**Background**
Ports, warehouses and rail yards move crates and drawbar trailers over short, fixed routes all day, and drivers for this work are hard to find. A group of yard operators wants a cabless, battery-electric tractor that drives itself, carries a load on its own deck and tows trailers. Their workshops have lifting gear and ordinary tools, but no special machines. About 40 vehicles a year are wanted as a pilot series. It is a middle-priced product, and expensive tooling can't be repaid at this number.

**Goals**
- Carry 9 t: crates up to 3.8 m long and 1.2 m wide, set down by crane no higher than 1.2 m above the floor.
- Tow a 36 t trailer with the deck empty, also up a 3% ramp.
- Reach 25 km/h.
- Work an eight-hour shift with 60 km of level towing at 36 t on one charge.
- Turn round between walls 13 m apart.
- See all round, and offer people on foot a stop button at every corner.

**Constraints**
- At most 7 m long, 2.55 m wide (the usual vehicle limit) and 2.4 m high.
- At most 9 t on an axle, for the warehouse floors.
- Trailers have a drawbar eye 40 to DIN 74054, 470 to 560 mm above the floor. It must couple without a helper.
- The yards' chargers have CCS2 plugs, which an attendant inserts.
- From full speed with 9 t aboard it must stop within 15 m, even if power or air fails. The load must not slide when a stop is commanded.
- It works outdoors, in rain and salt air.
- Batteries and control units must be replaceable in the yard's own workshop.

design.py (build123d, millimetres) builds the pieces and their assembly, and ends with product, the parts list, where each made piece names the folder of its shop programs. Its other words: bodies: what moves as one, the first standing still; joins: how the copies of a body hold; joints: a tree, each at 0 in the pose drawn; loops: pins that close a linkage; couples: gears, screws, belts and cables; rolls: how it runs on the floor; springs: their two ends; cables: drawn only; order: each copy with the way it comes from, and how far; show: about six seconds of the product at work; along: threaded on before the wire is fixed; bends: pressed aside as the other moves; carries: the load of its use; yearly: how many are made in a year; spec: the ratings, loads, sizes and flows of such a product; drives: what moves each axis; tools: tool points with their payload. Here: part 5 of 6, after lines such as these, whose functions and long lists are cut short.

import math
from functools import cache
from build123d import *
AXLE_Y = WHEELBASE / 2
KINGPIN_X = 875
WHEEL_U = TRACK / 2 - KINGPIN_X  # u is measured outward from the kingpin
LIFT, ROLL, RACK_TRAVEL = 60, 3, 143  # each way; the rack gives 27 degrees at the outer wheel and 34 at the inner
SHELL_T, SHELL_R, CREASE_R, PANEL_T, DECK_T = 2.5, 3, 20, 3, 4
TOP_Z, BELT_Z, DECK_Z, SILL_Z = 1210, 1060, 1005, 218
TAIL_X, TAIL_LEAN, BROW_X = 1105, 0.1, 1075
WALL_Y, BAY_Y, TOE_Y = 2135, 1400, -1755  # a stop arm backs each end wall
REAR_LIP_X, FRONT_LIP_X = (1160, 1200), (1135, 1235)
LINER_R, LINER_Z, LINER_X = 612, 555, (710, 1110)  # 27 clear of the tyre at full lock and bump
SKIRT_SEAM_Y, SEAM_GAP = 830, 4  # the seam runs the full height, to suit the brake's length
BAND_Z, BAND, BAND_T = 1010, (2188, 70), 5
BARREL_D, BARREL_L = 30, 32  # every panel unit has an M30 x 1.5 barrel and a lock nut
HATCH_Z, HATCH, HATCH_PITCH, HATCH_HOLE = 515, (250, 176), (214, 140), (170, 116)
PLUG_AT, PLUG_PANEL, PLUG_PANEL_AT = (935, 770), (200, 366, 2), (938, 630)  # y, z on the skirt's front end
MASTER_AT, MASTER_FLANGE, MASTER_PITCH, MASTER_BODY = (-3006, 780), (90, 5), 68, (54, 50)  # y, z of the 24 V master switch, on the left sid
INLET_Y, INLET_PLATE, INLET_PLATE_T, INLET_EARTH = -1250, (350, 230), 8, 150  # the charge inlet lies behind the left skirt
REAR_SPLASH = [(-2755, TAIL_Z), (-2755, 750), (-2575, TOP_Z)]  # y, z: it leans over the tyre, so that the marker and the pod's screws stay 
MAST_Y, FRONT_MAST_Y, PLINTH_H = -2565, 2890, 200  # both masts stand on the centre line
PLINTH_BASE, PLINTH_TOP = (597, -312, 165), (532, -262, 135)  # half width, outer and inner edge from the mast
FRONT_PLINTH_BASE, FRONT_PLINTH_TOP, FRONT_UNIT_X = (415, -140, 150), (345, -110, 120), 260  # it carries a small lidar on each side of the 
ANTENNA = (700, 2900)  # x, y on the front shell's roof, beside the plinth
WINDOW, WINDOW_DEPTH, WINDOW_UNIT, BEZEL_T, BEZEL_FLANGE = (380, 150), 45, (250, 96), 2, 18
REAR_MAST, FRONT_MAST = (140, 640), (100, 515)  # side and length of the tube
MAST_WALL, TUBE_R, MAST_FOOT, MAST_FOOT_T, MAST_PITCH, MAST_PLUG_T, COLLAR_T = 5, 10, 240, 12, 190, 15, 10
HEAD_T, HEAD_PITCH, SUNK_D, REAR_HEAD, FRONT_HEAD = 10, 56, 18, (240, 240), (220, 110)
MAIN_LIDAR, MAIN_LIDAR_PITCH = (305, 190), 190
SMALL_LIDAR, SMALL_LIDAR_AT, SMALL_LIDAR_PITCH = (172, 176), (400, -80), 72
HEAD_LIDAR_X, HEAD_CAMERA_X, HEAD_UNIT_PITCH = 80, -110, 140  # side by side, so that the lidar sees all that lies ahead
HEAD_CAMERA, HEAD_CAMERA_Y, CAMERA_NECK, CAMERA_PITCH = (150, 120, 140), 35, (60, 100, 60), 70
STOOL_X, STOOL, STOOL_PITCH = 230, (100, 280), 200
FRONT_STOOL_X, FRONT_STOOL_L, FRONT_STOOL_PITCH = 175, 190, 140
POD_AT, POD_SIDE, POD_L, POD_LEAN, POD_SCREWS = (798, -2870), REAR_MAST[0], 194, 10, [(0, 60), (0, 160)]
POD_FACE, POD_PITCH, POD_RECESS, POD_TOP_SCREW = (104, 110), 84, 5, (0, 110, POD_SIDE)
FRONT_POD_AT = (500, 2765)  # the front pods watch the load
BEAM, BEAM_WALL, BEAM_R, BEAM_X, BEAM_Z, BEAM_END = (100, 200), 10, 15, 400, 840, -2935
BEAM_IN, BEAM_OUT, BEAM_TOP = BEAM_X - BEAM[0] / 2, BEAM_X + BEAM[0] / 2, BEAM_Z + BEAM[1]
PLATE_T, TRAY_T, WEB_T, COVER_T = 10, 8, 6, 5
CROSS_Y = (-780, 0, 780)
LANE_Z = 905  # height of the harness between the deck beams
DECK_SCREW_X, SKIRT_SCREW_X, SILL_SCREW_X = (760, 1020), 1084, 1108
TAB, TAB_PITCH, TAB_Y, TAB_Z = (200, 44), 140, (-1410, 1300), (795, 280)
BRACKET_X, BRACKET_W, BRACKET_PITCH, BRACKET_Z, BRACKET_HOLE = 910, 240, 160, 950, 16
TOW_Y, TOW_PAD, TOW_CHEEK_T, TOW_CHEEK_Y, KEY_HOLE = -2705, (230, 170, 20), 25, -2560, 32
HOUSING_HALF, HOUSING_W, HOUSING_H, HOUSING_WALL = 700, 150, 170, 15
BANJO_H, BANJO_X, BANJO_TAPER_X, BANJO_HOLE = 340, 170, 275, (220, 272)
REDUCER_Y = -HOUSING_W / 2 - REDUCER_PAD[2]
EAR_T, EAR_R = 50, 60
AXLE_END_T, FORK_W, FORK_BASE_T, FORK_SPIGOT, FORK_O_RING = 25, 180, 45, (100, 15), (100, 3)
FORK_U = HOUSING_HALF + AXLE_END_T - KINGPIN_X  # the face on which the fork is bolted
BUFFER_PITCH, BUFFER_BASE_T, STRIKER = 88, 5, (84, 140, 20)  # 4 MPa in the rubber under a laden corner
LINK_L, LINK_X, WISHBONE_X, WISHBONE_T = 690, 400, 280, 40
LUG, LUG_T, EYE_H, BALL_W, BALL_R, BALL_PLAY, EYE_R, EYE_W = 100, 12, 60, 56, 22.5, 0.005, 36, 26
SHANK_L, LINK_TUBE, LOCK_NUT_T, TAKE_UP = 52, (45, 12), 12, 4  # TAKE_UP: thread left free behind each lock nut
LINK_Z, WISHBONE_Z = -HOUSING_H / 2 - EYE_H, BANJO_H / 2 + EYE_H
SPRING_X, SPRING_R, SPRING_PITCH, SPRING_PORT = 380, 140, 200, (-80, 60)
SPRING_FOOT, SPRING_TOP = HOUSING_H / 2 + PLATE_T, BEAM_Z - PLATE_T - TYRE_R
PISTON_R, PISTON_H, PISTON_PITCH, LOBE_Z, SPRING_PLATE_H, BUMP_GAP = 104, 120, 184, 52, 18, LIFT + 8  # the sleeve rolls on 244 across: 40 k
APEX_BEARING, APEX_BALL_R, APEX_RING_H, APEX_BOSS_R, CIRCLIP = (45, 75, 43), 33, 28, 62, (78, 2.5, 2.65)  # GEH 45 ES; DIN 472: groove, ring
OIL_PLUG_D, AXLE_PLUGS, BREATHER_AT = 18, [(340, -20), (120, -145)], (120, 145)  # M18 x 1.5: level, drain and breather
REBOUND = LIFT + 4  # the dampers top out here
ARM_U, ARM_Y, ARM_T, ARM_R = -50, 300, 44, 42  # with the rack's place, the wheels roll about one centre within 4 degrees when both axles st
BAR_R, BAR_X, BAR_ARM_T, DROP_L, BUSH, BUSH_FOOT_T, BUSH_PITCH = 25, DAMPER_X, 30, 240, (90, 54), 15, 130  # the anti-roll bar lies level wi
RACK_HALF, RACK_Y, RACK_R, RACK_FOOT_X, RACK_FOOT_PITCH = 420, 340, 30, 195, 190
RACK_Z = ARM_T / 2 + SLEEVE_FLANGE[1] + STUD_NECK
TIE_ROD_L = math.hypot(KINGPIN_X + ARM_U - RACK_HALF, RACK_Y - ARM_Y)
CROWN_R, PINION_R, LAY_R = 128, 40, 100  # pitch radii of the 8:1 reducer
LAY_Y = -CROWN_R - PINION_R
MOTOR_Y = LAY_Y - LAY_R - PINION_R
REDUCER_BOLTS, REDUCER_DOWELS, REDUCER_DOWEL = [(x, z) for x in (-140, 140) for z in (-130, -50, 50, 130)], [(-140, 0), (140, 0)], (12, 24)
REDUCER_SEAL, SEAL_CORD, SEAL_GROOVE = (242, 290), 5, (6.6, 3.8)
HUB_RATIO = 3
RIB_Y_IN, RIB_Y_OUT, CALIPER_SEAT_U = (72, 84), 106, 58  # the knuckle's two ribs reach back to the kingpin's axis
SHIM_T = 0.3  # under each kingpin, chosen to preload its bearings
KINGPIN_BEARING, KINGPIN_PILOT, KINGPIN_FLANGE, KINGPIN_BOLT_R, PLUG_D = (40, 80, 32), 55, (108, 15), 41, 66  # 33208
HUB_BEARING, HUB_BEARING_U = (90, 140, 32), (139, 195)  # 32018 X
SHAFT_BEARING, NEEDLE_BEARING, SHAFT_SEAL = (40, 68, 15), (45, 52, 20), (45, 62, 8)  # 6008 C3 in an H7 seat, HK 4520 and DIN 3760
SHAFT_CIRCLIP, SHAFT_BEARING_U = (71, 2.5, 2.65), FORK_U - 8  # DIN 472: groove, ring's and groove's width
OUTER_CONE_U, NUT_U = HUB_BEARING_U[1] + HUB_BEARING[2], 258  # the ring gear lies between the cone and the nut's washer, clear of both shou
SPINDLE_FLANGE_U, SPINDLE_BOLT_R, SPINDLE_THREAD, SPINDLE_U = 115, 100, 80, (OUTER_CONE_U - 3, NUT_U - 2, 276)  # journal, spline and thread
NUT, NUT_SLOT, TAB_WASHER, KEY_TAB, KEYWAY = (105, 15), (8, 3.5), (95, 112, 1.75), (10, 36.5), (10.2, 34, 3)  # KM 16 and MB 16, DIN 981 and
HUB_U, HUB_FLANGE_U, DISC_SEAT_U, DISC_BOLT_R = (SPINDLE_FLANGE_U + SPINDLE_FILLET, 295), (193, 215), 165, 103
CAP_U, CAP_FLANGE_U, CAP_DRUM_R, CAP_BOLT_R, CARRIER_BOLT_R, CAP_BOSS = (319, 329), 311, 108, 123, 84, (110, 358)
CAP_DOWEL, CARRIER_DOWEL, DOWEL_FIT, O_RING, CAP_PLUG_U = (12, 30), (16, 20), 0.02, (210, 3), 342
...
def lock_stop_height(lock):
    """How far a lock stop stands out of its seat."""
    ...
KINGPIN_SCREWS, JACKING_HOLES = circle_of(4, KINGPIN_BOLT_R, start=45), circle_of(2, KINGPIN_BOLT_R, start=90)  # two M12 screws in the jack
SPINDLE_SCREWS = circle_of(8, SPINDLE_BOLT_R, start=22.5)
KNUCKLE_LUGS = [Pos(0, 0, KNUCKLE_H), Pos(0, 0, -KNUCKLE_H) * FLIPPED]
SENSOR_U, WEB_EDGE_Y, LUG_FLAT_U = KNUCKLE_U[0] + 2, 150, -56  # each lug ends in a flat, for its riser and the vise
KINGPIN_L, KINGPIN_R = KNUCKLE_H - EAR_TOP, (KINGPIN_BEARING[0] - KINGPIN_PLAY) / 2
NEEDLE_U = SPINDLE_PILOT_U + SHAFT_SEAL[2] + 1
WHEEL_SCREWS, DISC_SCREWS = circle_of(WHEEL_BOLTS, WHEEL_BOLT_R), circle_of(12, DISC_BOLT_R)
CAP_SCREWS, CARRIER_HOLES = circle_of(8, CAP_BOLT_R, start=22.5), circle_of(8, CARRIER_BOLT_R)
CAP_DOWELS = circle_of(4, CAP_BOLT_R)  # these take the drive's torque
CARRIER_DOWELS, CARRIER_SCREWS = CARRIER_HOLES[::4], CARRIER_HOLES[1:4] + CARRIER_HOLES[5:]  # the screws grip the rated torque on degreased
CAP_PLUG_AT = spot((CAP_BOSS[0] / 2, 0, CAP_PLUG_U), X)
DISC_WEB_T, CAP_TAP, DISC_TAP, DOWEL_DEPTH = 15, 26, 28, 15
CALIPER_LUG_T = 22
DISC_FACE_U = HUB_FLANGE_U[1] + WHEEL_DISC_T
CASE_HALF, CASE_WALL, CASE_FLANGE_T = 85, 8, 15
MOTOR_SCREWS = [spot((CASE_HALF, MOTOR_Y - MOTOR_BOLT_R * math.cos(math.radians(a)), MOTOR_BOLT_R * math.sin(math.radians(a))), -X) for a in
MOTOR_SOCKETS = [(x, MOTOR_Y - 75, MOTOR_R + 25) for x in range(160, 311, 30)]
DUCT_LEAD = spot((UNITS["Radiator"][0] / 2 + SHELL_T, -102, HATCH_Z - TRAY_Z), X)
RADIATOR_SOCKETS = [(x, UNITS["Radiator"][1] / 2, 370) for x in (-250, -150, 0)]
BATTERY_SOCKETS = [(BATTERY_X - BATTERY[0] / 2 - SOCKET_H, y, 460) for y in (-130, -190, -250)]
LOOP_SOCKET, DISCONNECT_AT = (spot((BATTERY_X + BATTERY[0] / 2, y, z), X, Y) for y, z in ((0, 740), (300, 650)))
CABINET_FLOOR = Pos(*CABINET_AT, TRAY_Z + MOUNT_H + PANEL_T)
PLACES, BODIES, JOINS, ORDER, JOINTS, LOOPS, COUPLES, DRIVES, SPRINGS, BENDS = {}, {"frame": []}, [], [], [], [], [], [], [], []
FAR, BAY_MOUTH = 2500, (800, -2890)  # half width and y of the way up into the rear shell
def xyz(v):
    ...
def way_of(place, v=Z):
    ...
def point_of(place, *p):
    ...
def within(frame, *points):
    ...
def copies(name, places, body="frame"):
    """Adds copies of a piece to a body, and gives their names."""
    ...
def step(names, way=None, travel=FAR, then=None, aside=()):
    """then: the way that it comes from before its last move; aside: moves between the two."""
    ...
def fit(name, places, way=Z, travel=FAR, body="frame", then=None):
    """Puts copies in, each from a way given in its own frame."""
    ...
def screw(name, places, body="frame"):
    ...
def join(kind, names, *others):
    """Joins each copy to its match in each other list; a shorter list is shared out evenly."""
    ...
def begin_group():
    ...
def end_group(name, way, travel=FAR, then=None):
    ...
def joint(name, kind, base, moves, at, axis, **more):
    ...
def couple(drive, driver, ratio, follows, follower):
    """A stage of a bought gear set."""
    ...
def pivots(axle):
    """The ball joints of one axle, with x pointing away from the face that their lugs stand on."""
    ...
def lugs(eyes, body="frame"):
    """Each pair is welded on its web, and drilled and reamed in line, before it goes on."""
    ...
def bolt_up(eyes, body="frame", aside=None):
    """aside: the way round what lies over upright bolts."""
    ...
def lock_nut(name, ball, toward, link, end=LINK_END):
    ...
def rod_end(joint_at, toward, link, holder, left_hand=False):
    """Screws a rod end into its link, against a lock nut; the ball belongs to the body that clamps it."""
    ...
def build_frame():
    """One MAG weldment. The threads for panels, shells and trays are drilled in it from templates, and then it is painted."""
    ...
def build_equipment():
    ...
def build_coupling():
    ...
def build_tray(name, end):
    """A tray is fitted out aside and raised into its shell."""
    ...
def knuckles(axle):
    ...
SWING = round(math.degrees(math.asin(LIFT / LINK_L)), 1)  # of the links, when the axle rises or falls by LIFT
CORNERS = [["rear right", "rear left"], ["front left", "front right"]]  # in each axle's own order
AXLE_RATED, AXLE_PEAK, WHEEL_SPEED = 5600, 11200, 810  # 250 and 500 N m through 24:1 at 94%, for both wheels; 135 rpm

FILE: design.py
def build_wheel_end(corner, axle_body, at):
    """Gives its stages from the wheel inward."""
    knuckle, wheel, stub, shaft = (f"{corner} {name}" for name in ("knuckle", "wheel", "stub shaft", "half shaft"))
    hub_at, out = at * ALONG_X, way_of(at, X)
    along, upright = lambda u: hub_at * Pos(0, 0, u), spot(at.position, Z, out)
    begin_group()
    fork = step(copies("Axle fork", [upright], axle_body))
    join("press", fit("Shaft seal", [along(SEAL_U)], -Z, 60, axle_body), fork)
    _, inner = step(copies("Shaft bearing outer", [along(SHAFT_BEARING_U)], axle_body) + copies("Shaft bearing inner", [along(SHAFT_BEARING_U)], shaft), -out, 60)
    fit("Bearing circlip", [along(SHAFT_BEARING_U - SHAFT_CIRCLIP[1])], -Z, 40, axle_body)
    fit("Fork O-ring", [along(FORK_U - FORK_O_RING[1] / 2)], -Z, 40, axle_body)
    join("press", fit("Spring pin", [upright * FORK_PIN_AT * Pos(0, 0, -DOWEL_DEPTH)], Z, 40, axle_body), fork)
    stops = on([upright], LOCK_STOP_SEATS)
    fit("Stop nut", stops, Z, 40, axle_body)
    for seat, lock in zip(stops, (INNER_LOCK, OUTER_LOCK)[::round(way_of(at).Z)]):
        fit("Lock stop", [seat * Pos(0, 0, lock_stop_height(lock))], Z, 60, axle_body)
    end_group(f"{corner} fork", out)
    screw("Fork screw", on(on([upright], FORK_SCREWS), [Pos(0, 0, AXLE_END_T)]), axle_body)
    fit("Buffer", [upright * BUFFER_AT], Z, 40, axle_body)
    screw("Buffer screw", on([upright * BUFFER_AT * Pos(0, 0, BUFFER_BASE_T)], BUFFER_SCREWS), axle_body)
    half_shaft, stub_shaft, boot = step(copies("Half shaft", [hub_at], shaft) + copies("Stub shaft", [hub_at], stub) + copies("Joint boot", [hub_at], shaft), out)
    BENDS.append([boot, stub_shaft])
    join("press", [inner], [half_shaft])
    tops = on([at], KNUCKLE_LUGS)
    for k, top in enumerate(tops):
        name = "Steering encoder" if k == 0 and corner in (CORNERS[0][0], CORNERS[1][0]) else "Sealing plug"
        join("press", fit(name, [top * Pos(0, 0, -KINGPIN_L - EAR_T)], Z, 200, axle_body), fork)
        bearing = top * Pos(0, 0, -KINGPIN_L) * FLIPPED
        cup, _ = step(copies("Kingpin cup", [bearing], axle_body) + copies("Kingpin cone", [bearing], knuckle), way_of(top), 200)
        join("press", [cup], fork)
        fit("Cover ring", [bearing], -Z, 200, knuckle)
    casting = fit("Knuckle", [at], X, FAR, knuckle)
    join("press", fit("Taper sleeve", [Pos(point_of(at, ARM_U, ARM_Y, 0) + Z * ARM_T / 2)], Z, 60, knuckle), casting)
    fit("Kingpin shim", tops, Z, 200, knuckle)
    tops = on(tops, [Pos(0, 0, SHIM_T)])
    for k, top in enumerate(tops):
        if k == 0 and corner in (CORNERS[0][0], CORNERS[1][0]):
            begin_group()
            pin = step(copies("Kingpin", [top], knuckle))
            join("glue", fit("Encoder magnet", [top * Pos(0, 0, -KINGPIN_L - KINGPIN_BEARING[2]) * FLIPPED], Z, 30, knuckle), pin)
            end_group(f"{corner} kingpin", way_of(top), 200)
        else:
            fit("Kingpin", [top], Z, 200, knuckle)
    screw("Kingpin screw", on(on(tops, KINGPIN_SCREWS), [Pos(0, 0, KINGPIN_FLANGE[1])]), knuckle)
    begin_group()
    spindle = step(copies("Spindle", [hub_at], knuckle))
    join("press", fit("Needle bearing", [along(NEEDLE_U)], -Z, 60, knuckle), spindle)
    join("press", fit("Shaft seal", [along(NEEDLE_U - SHAFT_SEAL[2])], -Z, 60, knuckle), spindle)
    end_group(f"{corner} spindle", out)
    screw("Spindle screw", on([along(SPINDLE_FLANGE_U)], SPINDLE_SCREWS), knuckle)
    fit("Speed sensor", [at * spot((SENSOR_U, *SENSOR_AT), -X)], Z, 50, knuckle)
    begin_group()
    hub = step(copies("Hub", [hub_at], wheel))
    for bearing in (along(HUB_BEARING_U[0]), along(OUTER_CONE_U) * FLIPPED):
        cup, cone = step(copies("Hub cup", [bearing], wheel) + copies("Hub cone", [bearing], knuckle), -way_of(bearing), 200)
        join("press", [cup], hub)
    join("press", fit("Hub seal", [hub_at], -Z, 100, wheel), hub)
    fit("Brake disc", [hub_at], -Z, 200, wheel)
    screw("Disc screw", on([along(DISC_SEAT_U - DISC_WEB_T) * FLIPPED], DISC_SCREWS), wheel)
    end_group(f"{corner} hub", out)
    fit("Ring gear", [hub_at], Z, 200, knuckle)
    fit("Tab washer", [along(NUT_U)], Z, 200, knuckle)
    fit("Spindle nut", [along(NUT_U + TAB_WASHER[2])], Z, 200, knuckle)
    sun = fit("Sun gear", [hub_at], Z, 200, stub)
    begin_group()
    cap = step(copies("Hub cap", [hub_at], wheel))
    join("press", fit("Carrier dowel", on([along(CAP_U[1] - CARRIER_DOWEL[1])], CARRIER_DOWELS), -Z, 60, wheel), cap)
    fit("O-ring", [along(HUB_U[1] - O_RING[1] / 2)], -Z, 60, wheel)
    fit("Oil plug", [hub_at * CAP_PLUG_AT], Z, 30, wheel)
    carrier = fit("Planet carrier", [hub_at], -Z, 100, wheel)
    screw("Carrier screw", on([along(CAP_U[1])], CARRIER_SCREWS), wheel)
    end_group(f"{corner} hub cap", out, 200)
    screw("Cap screw", on([along(CAP_FLANGE_U)], CAP_SCREWS), wheel)
    join("press", fit("Spring pin", on([along(HUB_U[1] - DOWEL_DEPTH + 1)], CAP_DOWELS), Z, 70, wheel), hub, cap)
    fit("Caliper", [at], -Y, 500, knuckle)
    screw("Caliper bolt", [at * spot((CALIPER_SEAT_U - CALIPER_LUG_T, *p), -X) for p in CALIPER_BOLTS], knuckle)
    forward = -X  # every wheel rolls forward when it turns this way
    joint(wheel, "hinge", knuckle, wheel, point_of(at, WHEEL_U, 0, 0), forward)
    joint(stub, "hinge", knuckle, stub, point_of(at, WHEEL_U, 0, 0), forward)
    joint(shaft, "hinge", axle_body, shaft, point_of(at, SHAFT_BEARING_U, 0, 0), forward)
    return [(wheel, carrier[0], HUB_RATIO, stub, sun[0]), (stub, stub_shaft, 1, shaft, half_shaft)]


def build_roll_bar(body, eyes, inboard, corners):
    """With the bellows, the two bars hold the laden body within ROLL up to 0.2 g, at 190 MPa of shear."""
    halves = [f"{corner} roll bar" for corner in corners]
    begin_group()
    for half, bush, at in zip(halves, eyes["bush"], eyes["bar"]):
        step(copies("Bush block", [bush]) + copies("Roll bar", [at], half), way_of(at) if half == halves[1] else None)
    end_group(f"{body} roll bar", -inboard, 120, -Z)
    for bush in eyes["bush"]:
        fit("Bush bolt", on([bush], BUSH_BOLTS), Z, 130, then=way_of(bush))
    fit("Bush nut", on(on(eyes["bush"], BUSH_BOLTS), [Pos(0, 0, -BUSH_FOOT_T - PLATE_T) * FLIPPED]), Z, 35)
    for corner, half, at, head, foot in zip(corners, halves, eyes["bar"], eyes["drop"], eyes["drop foot"]):
        link = f"{corner} drop link"
        begin_group()
        step(copies("Drop link", [Pos((head.position + foot.position) / 2)], link))
        rod_end(head, -Z, link, body)
        rod_end(foot, Z, link, half, True)
        end_group(link, -Z)
        screw("Ball bolt", [foot * Pos(0, 0, BALL_W / 2)], half)
        joint(half, "hinge", "frame", half, at.position, X, range=[-11, 11])
        joint(link, "ball", half, link, foot.position, Z, range=[-13, 13])
        LOOPS.append({"between": [link, body], "type": "ball", "at": xyz(head.position), "axis": xyz(Z)})
    bolt_up(eyes["drop"], body)


def build_steering(end, axle, corners):
    """Rack and tie rods are lowered as one, so that both ball studs enter their cones.
    At a stand the steered axle lets its brakes go while the other holds, and its wheels roll round their kingpins: 15 kN at most."""
    body, rack, rack_at, tube_end = f"{end} axle", f"{end} rack", axle * Pos(0, RACK_Y, RACK_Z), (TIE_ROD_L - TIE_ROD_TUBE) / 2
    balls = [within(axle, (s * RACK_HALF, RACK_Y, RACK_Z), (s * (KINGPIN_X + ARM_U), ARM_Y, RACK_Z)) for s in SIDES]
    rods = [(f"{corner} tie rod", f"{corner} knuckle", near, far, (far - near).normalized()) for corner, (near, far) in zip(corners, balls)]
    begin_group()
    rack_unit = copies("Rack housing", [rack_at], body) + copies("Rack", [rack_at], rack)
    step(rack_unit + [copies("Axial stud", [spot(near, Z, out)], rod)[0] for rod, _, near, _, out in rods])
    for rod, knuckle, near, far, out in rods:
        fit("LH lock nut", [spot(near + out * (tube_end - LOCK_NUT_T), out)], Z, 80, rod)
        fit("Tie rod", [spot((near + far) / 2, out)], Z, 80, rod)
        lock_nut("Lock nut", far, -out, rod, tube_end)
        step(copies("Tie rod end", [spot(far, Z, -out)], rod) + copies("Ball stud", [Pos(far)], knuckle), out, 80)
        joint(rod, "ball", rack, rod, near, out, range=[-15, 15])
        LOOPS.append({"between": [rod, knuckle], "type": "ball", "at": xyz(far), "axis": xyz(Z)})
    end_group(rack, Z)
    for s in SIDES:
        fit("Rack bolt", [axle * spot((x, HOUSING_W / 2 + 20, z), Y) for x, z in RACK_BOLTS if s * z > 0], Z, 50, body, then=s * Z)
    for _, knuckle, _, far, _ in rods:
        fit("Stud nut", [Pos(far - Z * (RACK_Z + ARM_T / 2)) * FLIPPED], Z, 50, knuckle)
    joint(f"{end} steering", "slide", body, rack, rack_at.position, way_of(axle, X), range=[-RACK_TRAVEL, RACK_TRAVEL])
    DRIVES.append({"joint": f"{end} steering", "by": rack_unit, "rated": 40000, "peak": 50000, "speed": 70, "brake": True})


def build_axle(end, axle, corners):
    body, eyes, inboard, right = f"{end} axle", pivots(axle), way_of(axle, Y), way_of(axle, X)
    wishbone = f"{end} wishbone"
    begin_group()
    plate = step(copies("Wishbone", [axle * Pos(0, LINK_L, WISHBONE_Z)], wishbone))
    for at, way in zip(eyes["wishbone"], LEG_WAYS):
        rod_end(at, way_of(axle, -way), wishbone, "frame")
    apex = axle * Pos(0, 0, WISHBONE_Z)
    join("press", step(copies("Apex bearing outer", [apex], wishbone) + copies("Apex bearing inner", [apex], body), Z, 60)[:1], plate)
    fit("Circlip", [apex * Pos(0, 0, APEX_RING_H / 2)], Z, 40, wishbone)
    end_group(wishbone, -inboard, 120, -Z)
    bolt_up(eyes["wishbone"], aside=inboard * -120)
    for corner, top, foot, s in zip(corners, eyes["damper"], eyes["damper foot"], SIDES):
        rod, tube = f"{corner} damper rod", f"{corner} damper tube"
        step(copies("Damper rod", [spot(top.position, way_of(top), -Z)], rod) + copies("Damper tube", [spot(foot.position, way_of(foot), Z)], tube)
             + copies("Damper ball", [top]) + copies("Damper ball", [foot], body), right * s)
        joint(rod, "ball", "frame", rod, top.position, Z, range=[-8, 8])
        joint(f"{corner} damper", "slide", rod, tube, top.position, Z, range=[-REBOUND, LIFT + 10])
        LOOPS.append({"between": [tube, body], "type": "ball", "at": xyz(foot.position), "axis": xyz(Z)})
    bolt_up(eyes["damper"])

    begin_group()
    face = step(copies("Axle face", [axle * spot((0, HOUSING_WALL - HOUSING_W / 2, 0), -Y, X)], body))
    strips = fit("Axle strip", [axle, axle * FLIPPED], Z, 300, body)
    back = fit("Axle back", [axle * spot((0, HOUSING_W / 2 - HOUSING_WALL, 0), Y, X)], Z, 300, body)
    join("weld", strips, face, back)
    ends = fit("Axle end", on([axle], on(HALVES, [spot((KINGPIN_X + FORK_U, 0, 0), X, Y)])), Z, 300, body)
    join("weld", ends, face, back, strips[:1], strips[1:])
    reducer_pad = join("weld", fit("Reducer pad", [axle * spot((0, -HOUSING_W / 2, 0), -Y, X)], Z, 300, body), face)
    join("weld", fit("Axle dome", [axle * spot((0, HOUSING_W / 2, 0), Y)], Z, 300, body), back)
    pads = on([axle], [half * Pos(SPRING_X, 0, HOUSING_H / 2) for half in HALVES])
    join("weld", fit("Spring pad", on(pads, [Rot(0, 0, 90)]), Z, 300, body), face, back)
    join("weld", fit("Apex pin", [axle * Pos(0, 0, BANJO_H / 2)], Z, 300, body), strips[:1], face, back)
    join("weld", lugs(eyes["link foot"], body), strips[1:])
    join("weld", lugs(eyes["damper foot"], body), face)
    join("weld", lugs(eyes["drop"], body), back)
    fit("Oil plug", [axle * spot((x, HOUSING_W / 2, z), Y) for x, z in AXLE_PLUGS], Z, 30, body)
    fit("Breather", [axle * spot((BREATHER_AT[0], HOUSING_W / 2, BREATHER_AT[1]), Y)], Z, 30, body)

    shaft_at = lambda y: axle * Pos(0, y, 0) * ALONG_X
    trains = [(f"{end} differential", "Differential", 0), (f"{end} layshaft", "Layshaft", LAY_Y), (f"{end} rotor", "Input pinion", MOTOR_Y)]
    gears = [copies(piece, [shaft_at(y)], name)[0] for name, piece, y in trains]
    side_gears = [copies("Side gear", [at * ALONG_X], f"{corner} half shaft")[0] for corner, at in zip(corners, knuckles(axle))]
    join("press", fit("Reducer dowel", [axle * spot((x, REDUCER_Y + REDUCER_DOWEL[1] / 2, z), -Y) for x, z in REDUCER_DOWELS], Z, 40, body), reducer_pad)
    begin_group()
    step(copies("Reducer case", [axle], body) + gears + side_gears)
    fit("Reducer seal", [axle * spot((0, REDUCER_Y + SEAL_CORD / 2 - SEAL_GROOVE[1], 0), Y, X)], Z, 200, body)
    end_group(f"{end} reducer", -inboard)
    screw("Reducer screw", [axle * spot((x, REDUCER_Y - CASE_FLANGE_T, z), -Y) for x, z in REDUCER_BOLTS], body)
    housing, stator, rotor = step(copies("Motor housing", [axle], body) + copies("Motor stator", [shaft_at(MOTOR_Y)], body) + copies("Motor rotor", [shaft_at(MOTOR_Y)], f"{end} rotor"), right, 50, -inboard)
    screw("Flange screw", on([axle], MOTOR_SCREWS), body)
    for k, (corner, at) in enumerate(zip(corners, knuckles(axle))):
        steer = [-INNER_LOCK, OUTER_LOCK] if k else [-OUTER_LOCK, INNER_LOCK]
        joint(f"{corner} steer", "hinge", body, f"{corner} knuckle", at.position, Z, range=steer)
        stages = build_wheel_end(corner, body, at) + [(f"{corner} half shaft", side_gears[k], 1, trains[0][0], gears[0])]
        for outer, outer_copy, ratio, inner, inner_copy in stages[::-1] if k else stages:
            couple(*((inner, inner_copy, 1 / ratio, outer, outer_copy) if k else (outer, outer_copy, ratio, inner, inner_copy)))
    for name, _, y in trains:
        joint(name, "hinge", body, name, point_of(axle, 0, y, 0), -X)
    for k, radius in enumerate((CROWN_R, LAY_R)):
        couple(trains[k][0], gears[k], -radius / PINION_R, trains[k + 1][0], gears[k + 1])
    DRIVES.append({"joint": f"{corners[0]} wheel", "by": [stator, rotor], "rated": AXLE_RATED, "peak": AXLE_PEAK, "speed": WHEEL_SPEED, "brake": True})

    build_steering(end, axle, corners)
    seats = on(pads, [Pos(0, 0, SPRING_TOP - HOUSING_H / 2)])
    for at, seat in zip(on(pads, [Pos(0, 0, PLATE_T) * Rot(0, 0, 90)]), seats):
        bead_plate, bellows, piston = step(copies("Spring plate", [seat]) + copies("Bellows", [at]) + copies("Spring base", [at], body), Z)
        screw("Short screw", on([at * Pos(0, 0, -PLATE_T) * FLIPPED], pair(PISTON_PITCH)), body)
        SPRINGS.append({"copy": bellows, "from": [body, xyz(point_of(at, 0, 0, LOBE_Z))], "to": ["frame", xyz(point_of(seat, 0, 0, -SPRING_PLATE_H))]})
    end_group(body, -Z)

    fit("Short screw", on(on(seats, SPRING_SCREWS), [Pos(0, 0, PLATE_T)]))
    fit("Apex washer", [apex * Pos(0, 0, APEX_BEARING[2] / 2)], Z, 40, body)
    screw("Apex bolt", [apex * Pos(0, 0, APEX_BEARING[2] / 2 + WASHER_T)], body)
    bolt_up(eyes["damper foot"], body)
    build_roll_bar(body, eyes, inboard, corners)
    for corner, head, foot in zip(corners, eyes["link"], eyes["link foot"]):
        link = f"{corner} link"
        begin_group()
        step(copies("Lower link", [spot((head.position + foot.position) / 2, inboard)], link))
        rod_end(head, -inboard, link, "frame")
        rod_end(foot, inboard, link, body, True)
        end_group(link, -Z)
        joint(link, "ball", "frame", link, head.position, inboard, range=[-8, 8])
        LOOPS.append({"between": [link, body], "type": "ball", "at": xyz(foot.position), "axis": xyz(inboard)})
    bolt_up(eyes["link"])
    bolt_up(eyes["link foot"], body)
    joint(f"{end} lift", "hinge", "frame", wishbone, point_of(axle, 0, LINK_L, WISHBONE_Z), right, range=[-SWING, SWING])
    # Roll is sprung by the bellows and the anti-roll bar; past this range, or together with lift, a fork's buffer meets its stop arm before the tyre meets the arch
    joint(f"{end} roll", "ball", wishbone, body, apex.position, inboard, range={"tilt": [-8, 8], "lean": [-8, 8], "turn": [-ROLL, ROLL]})
    DRIVES.append({"joint": f"{end} lift", "by": [bead_plate, piston], "rated": 54000, "peak": 64000, "speed": 1.7})


def fit_inside(name, places, travel):
    """Puts copies in from inside a shell. Those behind the rear splash walls come up through the bay's open floor, and across."""
    names = copies(name, places)
    for copy, at in zip(names, places):
        start, (half, y) = point_of(at, 0, 0, travel), BAY_MOUTH
        if start.Z < TOP_Z and start.Y < at_height(*REAR_SPLASH[1:], start.Z)[0]:
            step([copy], way_of(at), travel, -Z, [Vector(max(-half, min(half, start.X)), y, start.Z) - start])
        else:
            step([copy], way_of(at), travel)
    return names


def panel_units(name, places, inside):
    fit(name, places, Z, 80)
    fit_inside("Barrel nut", on(places, [Pos(0, 0, -inside) * FLIPPED]), 36)


def clip_screws(places, sheets, t):
    """Button heads in clinch nuts; inside, they hold the harness's clips."""
    join("press", fit_inside("Clinch nut", on(places, [Pos(0, 0, -t) * FLIPPED]), 20), sheets)
    screw("Small screw", places)


def shell_pair(name, way):
    return [fit(f"{name} {side}", [Location()], Vector(s * way.X, way.Y, way.Z), 400)[0] for side, s in (("right", 1), ("left", -1))]


def build_arch(side, way, screws):
    """A rear arch gets its clinch nuts before it is welded on."""
    begin_group()
    arch = step(copies(f"Rear arch {side}", [Location()]))
    join("press", fit("Clinch nut", on(screws, [Pos(0, 0, -SHELL_T) * FLIPPED]), Z, 20), arch)
    end_group(f"{side} rear arch", way, 400)
    return arch


def small_lidar(at):
    step(copies("Small lidar", [at]) + copies("Small lidar window", [at]), Z)


def build_rear_plinth(mast, roof):
    plinth = step(copies("Plinth", [mast]))
    join("glue", fit("Window bezel", [mast * WINDOW_AT], -Z, 40), plinth)
    clip_screws(on([mast], plinth_dots(PLINTH_BASE, PLINTH_TOP)), plinth, PANEL_T)
    unit_at = mast * WINDOW_AT * Pos(0, 0, -WINDOW_DEPTH)
    fit("Window unit", [unit_at])
    screw("Lamp screw", on([unit_at * Pos(0, 0, 4)], WINDOW_SCREWS))
    fit("Window nut", on([unit_at * Pos(0, 0, -BEZEL_T) * FLIPPED], WINDOW_SCREWS), Z, 25)
    for at in on([roof], SMALL_LIDARS):
        small_lidar(at)
        screw("Sensor screw", on([at * Pos(0, 0, -PANEL_T) * FLIPPED], grid(SMALL_LIDAR_PITCH, SMALL_LIDAR_PITCH)))
    return plinth


def build_front_plinth(mast, roof):
    plinth = step(copies("Front plinth", [mast]))
    clip_screws(on([mast], plinth_dots(FRONT_PLINTH_BASE, FRONT_PLINTH_TOP)), plinth, PANEL_T)
    for at in on(on([roof], FRONT_UNITS), [QUARTER]):
        small_lidar(at)
        screw("Sensor screw", on([at * Pos(0, 0, -PANEL_T) * FLIPPED], pair(HEAD_UNIT_PITCH)))
    return plinth

def build_end(name, end):
    """A shell is welded, painted and fitted out aside, then lowered over the frame's end."""
    rear, outward = name == "Rear", way_of(end, -Y)
    begin_group()
    top = step(copies(f"{name} top", [Location()]))
    wall = join("weld", fit(f"{name} wall", [Location()], -Z), top)
    join("weld", fit("Well floor", on([HALVES[not rear] * Pos(0, -BAY_Y - SEAM_GAP - WELL_L / 2, 0)], HALVES), -Z), wall)
    face = join("weld", fit(f"{name} face", [Location()], outward), top)
    splash_walls = join("weld", shell_pair(f"{name} splash wall", -Z), top)
    if rear:
        sides = join("weld", shell_pair("Tail side", X), face)
        arches = join("weld", build_arch("right", X, ARCH_SCREWS[:2]) + build_arch("left", -X, ARCH_SCREWS[2:]), top, sides, splash_walls)
    else:
        caps = join("weld", shell_pair("Nose cap", X + Z), top, face)
        sides = join("weld", shell_pair("Nose side", X), face, caps, splash_walls)
        arches = join("weld", shell_pair("Front arch", X + Z), top, caps)
    span, y = (REAR_LIP_X, -AXLE_Y) if rear else (FRONT_LIP_X, AXLE_Y)
    lips = join("weld", fit(f"{name} lip", [Pos(span[0], y, 0), Pos(-span[1], y, 0)], -Z), arches)
    if not rear:
        join("weld", lips, sides)
    brackets = on([HALVES[not rear] * Pos(0, -BAY_Y, DECK_Z) * FLIPPED], pair(2 * BRACKET_X))
    join("weld", fit("Toe bracket", brackets), top)
    if rear:
        join("weld", fit("Wheel liner", [Pos(x, -AXLE_Y, 0) for x in (LINER_X[0], -LINER_X[1])], -Z), top)
    mast = MASTS[not rear]
    stools = ("Plinth stool", on([mast * STOOL_AT], pair(2 * STOOL_X, PLINTH_H / 2))) if rear else ("Front stool", on([mast], pair(2 * FRONT_STOOL_X, PLINTH_H / 2)))
    join("weld", fit(*stools), top)
    band = end * BAND_AT
    fit("Grommet", on([band], BAND_LEADS) + TOP_LEADS[not rear], Z, 20)
    fit("Mast grommet", [mast], Z, 20)
    fit("Lamp band", [band])
    screw("Lamp screw", on([band * Pos(0, 0, BAND_T)], BAND_FIXINGS))
    fit("Window nut", on([band * Pos(0, 0, -SHELL_T) * FLIPPED], BAND_FIXINGS), Z, 25 if rear else 250, then=None if rear else -Z)
    fit("Tail lamp" if rear else "Head lamp", on([band], LAMP_AT))
    fit("Band camera", [band * Pos(0, 0, BAND_T)])
    lamp_screws = on(on([band], BAND_SCREWS), [Pos(0, 0, -SHELL_T) * FLIPPED])
    if rear:
        fit_inside("Lamp screw", lamp_screws, 50)
    else:
        fit("Lamp screw", lamp_screws, Z, 250, then=-Z)
    for unit_name, places in (("Corner camera", CAMERA_AT), ("Sonar", SONAR_AT), ("Stop button", STOP_AT), ("Brow camera", [BROW_AT])):
        panel_units(unit_name, on([end], places), SHELL_T)
    if rear:
        for at in SIDE_MARKERS:
            step(copies("Side marker", [at]) + copies("Marker lens", [at * Pos(34, 0, 14)]), way_of(at), 80)
        fit_inside("Barrel nut", on(SIDE_MARKERS, [Pos(0, 0, -SHELL_T) * FLIPPED]), 36)
        panel_units("Top marker", TOP_MARKERS, SHELL_T)
        panel_units("Charge lamp", [CHARGE_LAMP_AT], SHELL_T)
        screw("Small screw", ARCH_SCREWS)
        clip_screws(BROW_SCREWS, face, SHELL_T)
        join("press", fit_inside("Clinch nut", on(on([MASTER_SWITCH], MASTER_SCREWS), [Pos(0, 0, -SHELL_T) * FLIPPED]), 20), sides[1:])
        fit("Master switch", [MASTER_SWITCH], Z, 120)
        screw("Foot screw", on([MASTER_SWITCH * Pos(0, 0, MASTER_FLANGE[1])], MASTER_SCREWS))
    else:
        panel_units("Corner camera", [DECK_CAMERA_AT], SHELL_T)
        panel_units("Deck lamp", [DECK_LAMP_AT], SHELL_T)
        join("press", fit("Clinch nut", on(on(GUARDS, [Pos(0, 0, -SHELL_T) * FLIPPED]), pair(GUARD_PITCH)), Z, 20), sides)
        fit("Corner guard", GUARDS)
        screw("Small screw", on(GUARDS, pair(GUARD_PITCH, PANEL_T)))
        clip_screws(NOSE_SCREWS, sides, SHELL_T)
        panel_units("Reset button", [RESET_AT], SHELL_T)
        panel_units("Key switch", [KEY_AT], SHELL_T)
        panel_units("Antenna", [ANTENNA_AT], SHELL_T)
        join("press", fit("Clinch nut", on(on(DOORS, DOOR_SCREWS), [Pos(0, 0, -SHELL_T) * FLIPPED]), Z, 20), face)
        fit("Service cover", DOORS)
        screw("Small screw", on(on(DOORS, DOOR_SCREWS), [Pos(0, 0, PANEL_T)]))
    pods = PODS if rear else FRONT_PODS
    for side, at in zip(("first", "second"), pods):
        begin_group()
        tube = step(copies("Pod", [at]))
        join("weld", tube, fit("Pod front", [at * POD_FACE_AT], Z, 40), fit("Pod back", [at * POD_BACK_AT], Z, 40))
        end_group(f"{side} {name.lower()} pod", Z)
    fit_inside("Small screw", on(pods, [Pos(*p, -SHELL_T) * FLIPPED for p in POD_SCREWS]), 25)
    screw("Small screw", on(pods, [Pos(*POD_TOP_SCREW)]))
    fit("Pod camera", on(pods, [POD_FACE_AT]))
    screw("Small screw", on(on(pods, [POD_FACE_AT]), pair(POD_PITCH, 3)))
    end_group(f"{name.lower()} shell", Z)
    fit("Chin washer", on(brackets, BRACKET_BOLTS), Z, 20)
    screw("Frame bolt", on(on(brackets, BRACKET_BOLTS), [Pos(0, 0, WASHER_T)]))
    build_tray(name, end)
    fit("Chin washer", on([end], CHIN_BOLTS), Z, 20)
    screw("Chin bolt", on(on([end], CHIN_BOLTS), [Pos(0, 0, WASHER_T)]))
    fit("Hatch frame", [end * HATCH_AT])
    screw("Hatch screw", on([end * HATCH_AT], grid(*HATCH_PITCH, BAND_T)))

    length = (REAR_MAST if rear else FRONT_MAST)[1]
    begin_group()
    foot = step(copies("Mast foot", [mast]))
    tube = join("weld", fit(f"{name} mast", [mast * Pos(0, 0, MAST_FOOT_T)]), foot)
    join("weld", fit(f"{name} mast plug", [mast * Pos(0, 0, MAST_FOOT_T + length)]), tube)
    end_group(f"{name.lower()} mast", Z)
    screw("Flange screw", on([mast], grid(MAST_PITCH, MAST_PITCH, MAST_FOOT_T)))
    roof = mast * Pos(0, 0, PLINTH_ROOF)
    begin_group()
    plinth = build_rear_plinth(mast, roof) if rear else build_front_plinth(mast, roof)
    end_group(f"{name.lower()} plinth", Z)
    screw("Small screw", on([roof], PLINTH_SCREWS if rear else FRONT_PLINTH_SCREWS))
    join("glue", fit(f"{name} collar", [roof]), plinth)
    head = mast * Pos(0, 0, MAST_FOOT_T + length + MAST_PLUG_T)
    fit(f"{name} head plate", [head])
    screw("Head screw", on([head], grid(HEAD_PITCH, HEAD_PITCH, HEAD_T)))
    if rear:
        step(copies("Main lidar", [head * Pos(0, 0, HEAD_T)]) + copies("Main lidar window", [head * Pos(0, 0, HEAD_T)]), Z)
    else:
        small_lidar(head * Pos(0, 0, HEAD_T) * HEAD_LIDAR_AT)
        fit("Head camera", [head * Pos(0, 0, HEAD_T) * HEAD_CAMERA_AT])
    screw("Lidar screw", on(on([head], grid(MAIN_LIDAR_PITCH, MAIN_LIDAR_PITCH) if rear else HEAD_UNIT_SCREWS), [FLIPPED]))


def build_panels():
    fit("Side deck", HALVES)
    screw("Deck screw", on(HALVES, DECK_SCREWS))
    for s, side, latch, panel in zip(SIDES, ("right", "left"), LATCHES, PLUG_PANELS):
        tabs = slice(0, 2) if s > 0 else slice(2, 4)
        fit(f"Skirt {side}", [Location()], X * s)
        begin_group()
        skirt_end = step(copies(f"Skirt end {side}", [Location()]))
        lying = Pos(0, 0, PANEL_T) if s > 0 else Pos(0, 0, PANEL_T + PLUG_PANEL[2]) * FLIPPED
        join("glue", step(copies("Plug panel", [panel * lying]), way_of(panel), 40), skirt_end)
        panel_units("Service plug", [latch * Pos(0, 0, PANEL_T + PLUG_PANEL[2])], PANEL_T + PLUG_PANEL[2])
        end_group(f"{side} skirt end", X * s)
        for name in ("Rear filler", "Front filler"):
            fit(f"{name} {side}", [Location()], X * s)
        screw("Deck screw", [Pos(s * SKIRT_SCREW_X, y, DECK_Z + PANEL_T) for y in SKIRT_SCREW_Y + SKIRT_END_SCREW_Y] + on(REAR_TABS[tabs], pair(TAB_PITCH, PANEL_T))
              + on(sum(FRONT_TAB_SCREWS[tabs], []), [Pos(0, 0, PANEL_T)]))
        screw("Small screw", [Pos(s * SILL_SCREW_X, y, SILL_Z - PANEL_T) * FLIPPED for y in CROSS_Y])
    for corners, axle in zip(CORNERS, AXLES):
        for corner, at in zip(corners, on(knuckles(axle), [ALONG_X])):
            step(copies("Wheel", [at], f"{corner} wheel") + copies("Tyre", [at], f"{corner} wheel"), way_of(at))
            fit("Wheel screw", on([at * Pos(0, 0, DISC_FACE_U)], WHEEL_SCREWS), Z, 200, f"{corner} wheel")


build_frame()
build_equipment()
build_coupling()
for END, AXLE, NAMES in zip(("rear", "front"), AXLES, CORNERS):
    build_axle(END, AXLE, NAMES)
fit("Well cover", HALVES)
screw("Deck screw", on(HALVES, COVER_SCREWS))
build_end("Rear", ENDS[0])
build_end("Front", ENDS[1])
build_panels()

# ================================================================ harness
BEND = 3.2  # a cable's bending radius, in diameters
POWER, SIGNAL, AIR, HOT_AIR, WATER, EARTH = "#e8701a rubber", "black rubber", "#22303f plastic", "stainless steel", "#26282b rubber", "#7fae2a rubber"
LOW_LANE, HIGH_LANE, UNDER_BEAM_Z, OVER_BEAM_Z, WINDOW_Z = LANE_Z - 20, LANE_Z + 20, BEAM_Z - 45, BEAM_TOP + 20, 640
HUB_PORT_Z = HUB_BOX_Z + HUB_BOX[2] / 2 + HUB_PORT_H
MOTOR_LOOP, DROOP = 50, (25, 18)  # how far the motor's leads run back before they rise; run and fall of each end of a slack span
CABLES = []


def lay(d, finish, *runs):
    """Each run is a body and the corners at which the cable is clipped to it; between two runs it hangs in a free loop.
    Clips aren't drawn, and a lead of several cores or a twin hose is one cable"""
    through = []
    for body, corners in runs:
        corners = [Vector(p) for p in corners]
        ways = [(b - a).normalized() for a, b in zip(corners, corners[1:])]
        marks = [(corners[0], ways[0])]
        for corner, before, after in zip(corners[1:], ways, ways[1:]):
            back = BEND * d * math.tan(math.radians(before.get_angle(after)) / 2)
            marks += [(corner - before * back, before), (corner + after * back, after)] * (back > 0.5)
        through += [[body, xyz(point), xyz(way)] for point, way in marks + [(corners[-1], ways[-1])]]
    CABLES.append({"d": d, "finish": finish, "through": through})


def clip(d, finish, *corners):
    lay(d, finish, ("frame", corners))


def socket(name, k, copy=0):
    return point_of(PLACES[name][copy], *SOCKETS[name][k], UNITS[name][2] + SOCKET_H)


def box_socket(row, x):
    return socket("Distribution box", SOCKETS["Distribution box"].index((x, row)))


def down_to(point, z):
    return [Vector(point.X, point.Y, z), point]


def up_from(point, z):
    return down_to(point, z)[::-1]


def wire_axle(k, end, half, axle, corners):
    """Gives the runs of the hose that leaves the motor."""
    body, sign, row = f"{end} axle", SIDES[k], (TO_REAR, TO_FRONT)[k]
    inverter, valves = ([socket(name, i, k) for i in range(len(SOCKETS[name]))] for name in ("Inverter", "Valve block"))
    loop = lambda p, z: [(body, within(axle, p, (p[0], p[1] - MOTOR_LOOP, p[2]))), ("frame", within(half, (p[0], p[1] - MOTOR_LOOP - AXLE_Y, z)))]
    for p, to, (d, finish) in zip(MOTOR_SOCKETS, inverter, [(16, POWER)] * 3 + [(8, SIGNAL), (18, WATER)]):
        on_axle, (_, on_frame) = loop(p, LOW_LANE)
        lay(d, finish, on_axle, ("frame", on_frame + down_to(to, LOW_LANE)))
    for x, to, d, finish in ((175, inverter[5], 16, POWER), (225, inverter[6], 16, POWER), (75, inverter[7], 8, SIGNAL), (-175, valves[8], 8, SIGNAL)):
        clip(d, finish, *up_from(box_socket(row, sign * x), WINDOW_Z - 40), *down_to(to, WINDOW_Z - 40))
    drooping = lambda x, y, z, way=1: [(x, y, z), (x, y + way * DROOP[0], z - DROOP[1])][::way]
    window_at = lambda x, z=WINDOW_Z: within(half, *drooping(x, -BAY_Y - 20, z, -1), (x, 90 - BAY_Y, z))
    rack = [(x, RACK_Y + y, RACK_Z + z + SOCKET_H) for x, y, z in RACK_SOCKETS]
    rising = lambda x, y, z: (body, within(axle, (x, y, z), (x, y, 150), *drooping(x, RACK_Y + 10, 150)))
    lay(12, POWER, rising(*rack[0]), ("frame", window_at(-125, WINDOW_Z + 20) + down_to(box_socket(row, -125 * sign), WINDOW_Z + 20)))
    lay(6, SIGNAL, rising(*rack[1]), ("frame", window_at(-90) + down_to(valves[4], WINDOW_Z)))
    lay(4, SIGNAL, (body, within(axle, (KINGPIN_X, 0, HOUSING_H / 2), (KINGPIN_X, 0, 70), (KINGPIN_X - 82, 0, 70), (KINGPIN_X - 82, 110, 70), (600, 110, 70), (580, 110, 135), (560, 185, 135),
                                       (rack[2][0], 185, 135), (*rack[2][:2], 135), rack[2])))
    (port_u, port_y, chamber_r), sensor_u = CHAMBER, SENSOR_U - 14
    for s, corner, at, spring, brake, speed, height, x in zip(SIDES, corners, knuckles(axle), (valves[3], valves[0]), (valves[2], valves[1]), (valves[6], valves[5]), (valves[10], valves[9]), (40, -10)):
        lane_x, y = sign * brake.X, port_y - 60 - AXLE_Y
        lay(14, AIR, (f"{corner} knuckle", within(at, (port_u, port_y, s * (chamber_r + 16)), (port_u, port_y, s * 235), (port_u, -140, s * 235), (port_u, -140, s * 290))),
            ("frame", within(half, (s * 560, y, BEAM_Z), (s * 560, y, UNDER_BEAM_Z - 5), (lane_x, y, UNDER_BEAM_Z - 5), (lane_x, y, LOW_LANE)) + down_to(brake, LOW_LANE)))
        port = (s * (SPRING_X + SPRING_PORT[0]), SPRING_PORT[1] - AXLE_Y)
        level = UNDER_BEAM_Z if s > 0 else LOW_LANE
        clip(10, AIR, *within(half, (*port, BEAM_Z), (*port, LOW_LANE), *[(port[0], -1290, z) for z in sorted({LOW_LANE, level}, reverse=True)]), *down_to(spring, level))
        plug = (port[0], -SPRING_PORT[1] - AXLE_Y)
        clip(5, SIGNAL, *within(half, (*plug, BEAM_Z), (*plug, LANE_Z), *[(port[0], sign * height.Y, LANE_Z)] * (s > 0)), *down_to(height, LANE_Z))
        lay(5, SIGNAL, (f"{corner} knuckle", within(at, (sensor_u, *SENSOR_AT), (10, *SENSOR_AT), (10, SENSOR_AT[0], 150))),
            (body, within(axle, (s * 690, 125, s * 150), (s * 690, 125, s * SENSOR_AT[1]), (s * 610, 125, s * SENSOR_AT[1]), (s * 590, 160, 118), (x, 160, 118), *drooping(x, 420, 118))),
            ("frame", window_at(x) + down_to(speed, WINDOW_Z)))
    return loop(MOTOR_SOCKETS[-1], HIGH_LANE)


def to_hub(end, x, row, corners, d=6):
    """A lead that ends from above in a port of the sensor hub."""
    y, last = BEAM_END + HUB_ROWS[row], (end.inverse() * Pos(corners[-1])).position
    square = [(x, last.Y, last.Z)] * (abs(last.X - x) > 45 and abs(last.Y - y) > 45)
    clip(d, SIGNAL, *corners, *within(end, *square, (x, y, last.Z), (x, y, HUB_PORT_Z)))


def tail(place, length=30, start=BARREL_L):
    """Where a lead leaves the back of a unit."""
    return within(place, (0, 0, -start), (0, 0, -start - length))


def wire_sensors(end, rear):
    ports, outer_y, mast, under_top = HUB_PORT_X[::-1], BEAM_END + HUB_ROWS[0], MASTS[not rear], 1120
    for k, s in enumerate(SIDES):
        faces = [(BAND_AT * LAMP_AT[k], 0), (SONAR_AT[k], BARREL_L), (CAMERA_AT[k], BARREL_L)]
        for i, (at, start) in enumerate(faces):
            x, _, z = at.position
            to_hub(end, s * ports[i], 0, tail(end * at, 0, start)[:1] + within(end, (x, outer_y, z), (x, outer_y, OVER_BEAM_Z + 9 * i)))
        to_hub(end, s * ports[3], 0, tail(end * STOP_AT[k]))
        pod_lead = within((PODS if rear else FRONT_PODS)[k], (0, 45, POD_SIDE / 2), (0, POD_LEAD.position.Y, POD_SIDE / 2), (0, POD_LEAD.position.Y, -105))
        x, y, _ = SMALL_LIDAR_LEADS[k].position
        if not rear:
            to_hub(end, s * ports[4], 0, pod_lead + within(mast, (s * FRONT_POD_AT[0], y, -105)))
            to_hub(end, s * ports[4], 1, within(mast * FRONT_UNITS[k], (0, 0, PLINTH_ROOF), (0, 0, BEAM_TOP + 50 - ROOF_Z)))
        else:
            to_hub(end, s * ports[4], 0, pod_lead)
            to_hub(end, s * ports[4], 1, within(mast, (s * SMALL_LIDAR_AT[0], y, PLINTH_ROOF), (s * SMALL_LIDAR_AT[0], y, 150), (x, y, 60), (x, y, BEAM_TOP + 60 - ROOF_Z)))
            first, second = tail(SIDE_MARKERS[k], 60)
            to_hub(end, s * ports[0], 1, [first, second, (second.X, -2790, under_top)])
            first, second = tail(TOP_MARKERS[k])
            to_hub(end, s * ports[1], 1, [first, second, *[(s * (BEAM_X + 25), y, second.Z) for y in (second.Y, -2760)]])
    to_hub(end, ports[5], 0, within(end * BAND_AT, (0, 0, BAND_T), (0, 0, -45), (0, 55, -45)))
    clip(6, SIGNAL, *tail(end * BROW_AT, 35), *within(end, (-ports[5], outer_y, BEAM_TOP), (-ports[5], outer_y, HUB_PORT_Z)))
    head = mast * Pos(0, 0, MAST_FOOT_T + (REAR_MAST if rear else FRONT_MAST)[1] + MAST_PLUG_T + HEAD_T)
    if rear:
        back = mast * WINDOW_AT * Pos(0, 0, -WINDOW_DEPTH - 35)
        to_hub(end, -ports[5], 1, tail(back, 45.5, 0) + within(mast * WINDOW_LEAD, (0, 0, under_top - ROOF_Z)))
        return to_hub(end, ports[5], 1, [head.position] + within(mast, (0, 0, under_top - ROOF_Z)), 8)
    to_hub(end, ports[5], 1, within(head, (6, 0, 0)) + within(mast, (6, 0, under_top - ROOF_Z)))
    to_hub(end, -ports[3], 1, within(head, (HEAD_CAMERA_X + CAMERA_NECK[0] / 2, 0, 35), (-6, 0, 35)) + within(mast, (-6, 0, under_top + 12 - ROOF_Z)))
    to_hub(end, ports[3], 1, tail(DECK_CAMERA_AT, 60))
    to_hub(end, ports[2], 1, tail(RESET_AT, 20))
    to_hub(end, -ports[2], 1, tail(KEY_AT, 20))
    to_hub(end, -ports[5], 1, tail(ANTENNA_AT) + within(end, (-ANTENNA[0], BEAM_END + HUB_ROWS[1], ROOF_Z - BARREL_L - 30)))  # it passes in front of the mast's bridge
    clip(5, SIGNAL, *tail(DECK_LAMP_AT * Pos(9, 0, 0)), *tail(DECK_CAMERA_AT * Pos(9, 0, 0))[::-1])  # the lamp is fed from its camera's plug
    through, radar = (end.inverse() * TRAY_UNITS["Radiator"][0] * DUCT_LEAD).position, tail(end * HATCH_AT, 0, SHELL_T + TRAY_T + 30)[:1]
    to_hub(end, ports[1], 1, radar + within(end, (0, through.Y, through.Z), (350, through.Y, through.Z), (350, through.Y, 830), (ports[1], -2895, 830), (ports[1], -2895, OVER_BEAM_Z + 15)))


def wire_cabinet():
    board = [point_of(PLACES["Stop board"][0], *p, BOARD_T) for p in BOARD_SOCKETS]
    level = CABINET_FLOOR.position.Z + CABINET_ENTRY_Z
    out = lambda start, x, z: up_from(start, level) + [(x, start.Y, level), (x, start.Y, z)]
    for start, x in ((socket("Computer", 0), 175), (socket("Vehicle controller", 1), 125), (board[0], 75)):
        clip(8, SIGNAL, *out(start, x, HIGH_LANE), *down_to(box_socket(TO_LANE, x), HIGH_LANE))
    clip(8, SIGNAL, *out(board[3], 250, 760), (-50, board[3].Y, 760), (-50, board[3].Y, HIGH_LANE), *down_to(box_socket(TO_REAR, -50), HIGH_LANE))
    to_hub(ENDS[1], -HUB_PORT_X[-2], 1, out(socket("Computer", 1), 225, HIGH_LANE) + within(ENDS[1], (-225, -2865, HIGH_LANE), (-225, -2865, OVER_BEAM_Z)), 8)
    to_hub(ENDS[0], HUB_PORT_X[-3], 1, out(socket("Computer", 2), 150, OVER_BEAM_Z), 8)
    to_hub(ENDS[0], HUB_PORT_X[-4], 1, out(board[1], 100, OVER_BEAM_Z + 12), 8)
    for a, b in ((socket("Computer", 3), socket("Vehicle controller", 0)), (socket("Vehicle controller", 2), board[2])):
        clip(6, SIGNAL, *up_from(a, level), *down_to(b, level))

def wire_supply():
    rear, front, top = ENDS[0], ENDS[1], WINDOW_Z + 60
    for s, half in zip(SIDES, HALVES):
        for p, x, d, finish in zip(BATTERY_SOCKETS[::-s], (195, 145, 45), (16, 16, 8), (POWER, POWER, SIGNAL)):
            corners = within(half, p, (305, *p[1:]), (305, p[1], top), (x, p[1], top))
            clip(d, finish, *corners, *down_to(box_socket(TO_SUPPLY, s * x), top))
        for k in (0, 1):
            start = socket("Converter", k, s < 0)
            clip(12, POWER if abs(start.X) > 200 else SIGNAL, *up_from(start, 510), *down_to(box_socket(TO_SUPPLY, round(start.X)), 510))
    upper, lower, pilot, earth = within(PLACES["Charge inlet"][0], *[(x, y, -100 - SOCKET_H) for x, y in ((30, 0), (-30, 0), (0, INLET_PILOT_Y), (0, -INLET_PILOT_Y))])
    clip(22, POWER, upper, (-25, INLET_Y, upper.Z), (-25, -860, upper.Z), (25, -720, upper.Z), *down_to(box_socket(TO_LANE, 25), upper.Z))
    clip(22, POWER, lower, (-BEAM_X, INLET_Y, lower.Z), (-260, INLET_Y, INLET_Z), (-25, INLET_Y, INLET_Z), *down_to(box_socket(TO_LANE, -25), INLET_Z))
    to_inlet, to_lamp, to_box = (socket("Charge controller", k) for k in range(3))
    clip(6, SIGNAL, pilot, (-150, pilot.Y, pilot.Z), (-150, pilot.Y, HIGH_LANE), (-150, to_inlet.Y, HIGH_LANE), *down_to(to_inlet, HIGH_LANE))
    clip(6, SIGNAL, *up_from(to_box, 620), (to_box.X, -2810, 620), (0, -2810, 620), (0, -2810, HIGH_LANE), *down_to(box_socket(TO_REAR, 0), HIGH_LANE))
    first, second = tail(CHARGE_LAMP_AT)
    clip(6, SIGNAL, first, second, (to_lamp.X, second.Y, second.Z), *down_to(to_lamp, second.Z))
    tray_lug, pan_lug, inlet_lug, strap_lug = (point_of(at, *LUG_BARREL) for at in EARTH_POINTS[:1] + FRAME_EARTHS)
    clip(10, EARTH, earth, earth + X * 50, (earth.X + 50, earth.Y, inlet_lug.Z), inlet_lug)
    clip(10, EARTH, *up_from(tray_lug, strap_lug.Z), strap_lug)
    clip(10, EARTH, *up_from(box_socket(TO_SUPPLY, 0), 510), *down_to(pan_lug, 510))
    to_lane = lambda x, y, z, row=TO_LANE: [(x, y, z), (x, y, HIGH_LANE), *down_to(box_socket(row, x), HIGH_LANE)]
    minus, plus = socket("Buffer battery", 1), socket("Buffer battery", 0, 1)
    clip(12, SIGNAL, *up_from(minus, UNDER_BEAM_Z), (minus.X, -2773, UNDER_BEAM_Z), *to_lane(-125, -2773, UNDER_BEAM_Z))
    (feed, _), (out, out_way), (leading, leading_way) = (tail(MASTER_SWITCH * Pos(x, y), length, MASTER_BODY[1] + SOCKET_H) for (x, y), length in zip(MASTER_STUDS, (0, 130, 50)))
    feed_way = point_of(MASTER_SWITCH, *MASTER_STUDS[0], -MASTER_BODY[1] - SOCKET_H - (plus.X - feed.X) * math.hypot(1, TAIL_LEAN))
    clip(12, SIGNAL, *up_from(plus, feed_way.Z), feed_way, feed)
    clip(12, SIGNAL, out, out_way, (out_way.X, -2773, out_way.Z), *to_lane(-175, -2773, out_way.Z))
    clip(6, SIGNAL, leading, leading_way, (leading_way.X, -2773, BEAM_Z - 20), *to_lane(-275, -2773, BEAM_Z - 20, TO_REAR))
    for half, plug in zip(HALVES, PLACES["Service plug"]):
        first, second = tail(plug, 25)
        end = point_of(half * LOOP_SOCKET, 0, 0, SOCKET_H)
        clip(6, SIGNAL, first, second, (second.X, end.Y, end.Z), end)
    clip(12, SIGNAL, *up_from(socket("Buffer battery", 0), 700), *down_to(socket("Buffer battery", 1, 1), 700))
    rise = lambda end, x: within(end, (x, -2880, HIGH_LANE), (x, -2880, OVER_BEAM_Z))
    to_hub(rear, -HUB_PORT_X[-4], 1, up_from(box_socket(TO_LANE, -75), HIGH_LANE) + rise(rear, -75), 8)
    to_hub(front, -HUB_PORT_X[-1], 1, up_from(box_socket(TO_LANE, 275), HIGH_LANE) + rise(front, -275), 8)
    first = within(rear, *[(-HUB_PORT_X[-3], BEAM_END + HUB_ROWS[1], z) for z in (HUB_PORT_Z, OVER_BEAM_Z)])
    to_hub(front, HUB_PORT_X[-1], 1, first + rise(rear, -225)[::-1] + rise(front, 225))


def wire_coupling():
    """Air and signals come from the rear valve block, and go on round the tow beam to the trailer's socket."""
    ports = within(COUPLING_AT * Pos(0, 0, SOCKET_H), *COUPLING_PORTS)
    ends, front, over = within(TOW_AT * TRAILER_SOCKET_AT * Pos(0, SOCKET_H, 0), *TRAILER_PORTS), TOW_Y + 105, HATCH_Z + 165
    for k, (d, finish) in enumerate(((12, AIR), (8, SIGNAL))):
        start, into, onward, end = socket("Valve block", 11 + k), ports[k], ports[2 + k], ends[k]
        clip(d, finish, *up_from(start, BEAM_Z), (into.X, start.Y, BEAM_Z), (into.X, start.Y, HIGH_LANE), *down_to(into, HIGH_LANE))
        clip(d, finish, *up_from(onward, over), (end.X, front, over), (end.X, front, end.Z), end)


def pipe_air_and_water(rear_motor, front_motor):
    front, high = ENDS[1], BEAM_Z - 18
    tank = lambda k, y: point_of(TANKS[k], 0, y, TANK[0] + 14 + SOCKET_H)
    to_lane = lambda start, x, y, z: up_from(start, z) + within(front, (-start.X, y, z), (x, y, z), (x, y, HIGH_LANE))
    clip(12, POWER, *to_lane(socket("Compressor", 0), 275, -2740, high - 16), *down_to(box_socket(TO_LANE, -275), HIGH_LANE))
    delivery, (hot, cooled, water_out, water_in) = socket("Compressor", 1), (socket("Aftercooler", k) for k in range(4))
    clip(14, HOT_AIR, *up_from(delivery, 780), (delivery.X - (hot.Y - delivery.Y), hot.Y, 780), *down_to(hot, 780))
    clip(12, AIR, *up_from(cooled, 765), *down_to(socket("Air dryer", 1), 765))
    clip(12, AIR, *to_lane(socket("Air dryer", 0), 125, -2770, high), (-125, 700, HIGH_LANE), *down_to(tank(1, TANK_PORT_Y[2]), HIGH_LANE))
    for a, b, z in ((tank(1, TANK_PORT_Y[1]), tank(0, TANK_PORT_Y[1]), 510), (tank(1, TANK_PORT_Y[0]), tank(2, TANK_PORT_Y[0]), 510),
                    (tank(2, TANK_PORT_Y[2]), socket("Valve block", 7, 1), 540), (tank(0, TANK_PORT_Y[0]), socket("Valve block", 7), 550)):
        clip(12, AIR, *up_from(a, z), *down_to(b, z))
    outlet, inlet, fans = within(PLACES["Radiator"][0], *[(x, y + SOCKET_H, z) for x, y, z in RADIATOR_SOCKETS])
    pump = [socket("Coolant unit", k) for k in range(3)]
    clip(18, WATER, outlet, outlet - Y * 66, (pump[2].X, outlet.Y - 66, outlet.Z), *down_to(pump[2], outlet.Z))
    across_y = -2712  # between the fans and the splash walls
    clip(18, WATER, *up_from(pump[1], 760), *within(front, (-pump[1].X, across_y, 760), (-water_in.X, across_y, 760)), *down_to(water_in, 760))
    clip(18, WATER, *to_lane(water_out, 25, across_y, inlet.Z + 19), *down_to(socket("Inverter", 8, 1), HIGH_LANE))
    x = MOTOR_SOCKETS[-1][0]
    lay(18, WATER, front_motor[0], ("frame", front_motor[1][1] + [(-x, -860, HIGH_LANE), (-x, -860, UNDER_BEAM_Z)] + down_to(socket("Inverter", 8), UNDER_BEAM_Z)))
    y = inlet.Y - 190
    lay(18, WATER, rear_motor[0], ("frame", rear_motor[1][1] + [(x, y, HIGH_LANE), (x, y, inlet.Z), (inlet.X, y, inlet.Z), inlet]))
    clip(8, SIGNAL, *to_lane(pump[0], -75, -2740, high), *down_to(box_socket(TO_FRONT, 75), HIGH_LANE))
    clip(8, SIGNAL, fans, fans - Y * 50, (25, fans.Y - 50, HIGH_LANE), *down_to(box_socket(TO_FRONT, 25), HIGH_LANE))


pipe_air_and_water(*[wire_axle(k, *parts) for k, parts in enumerate(zip(("rear", "front"), HALVES, AXLES, CORNERS))])
wire_supply()
wire_coupling()
wire_cabinet()
wire_sensors(ENDS[0], True)
wire_sensors(ENDS[1], False)


if __name__ == "__main__":
    assembly = Compound(children=[
        *[at * make_deck_beam() for at in PLACES["Deck beam"]],  # Deck beam
        *[at * make_rail() for at in PLACES["Rail"]],  # Rail
        *[at * make_rail_flange() for at in PLACES["Rail flange"]],  # Rail flange
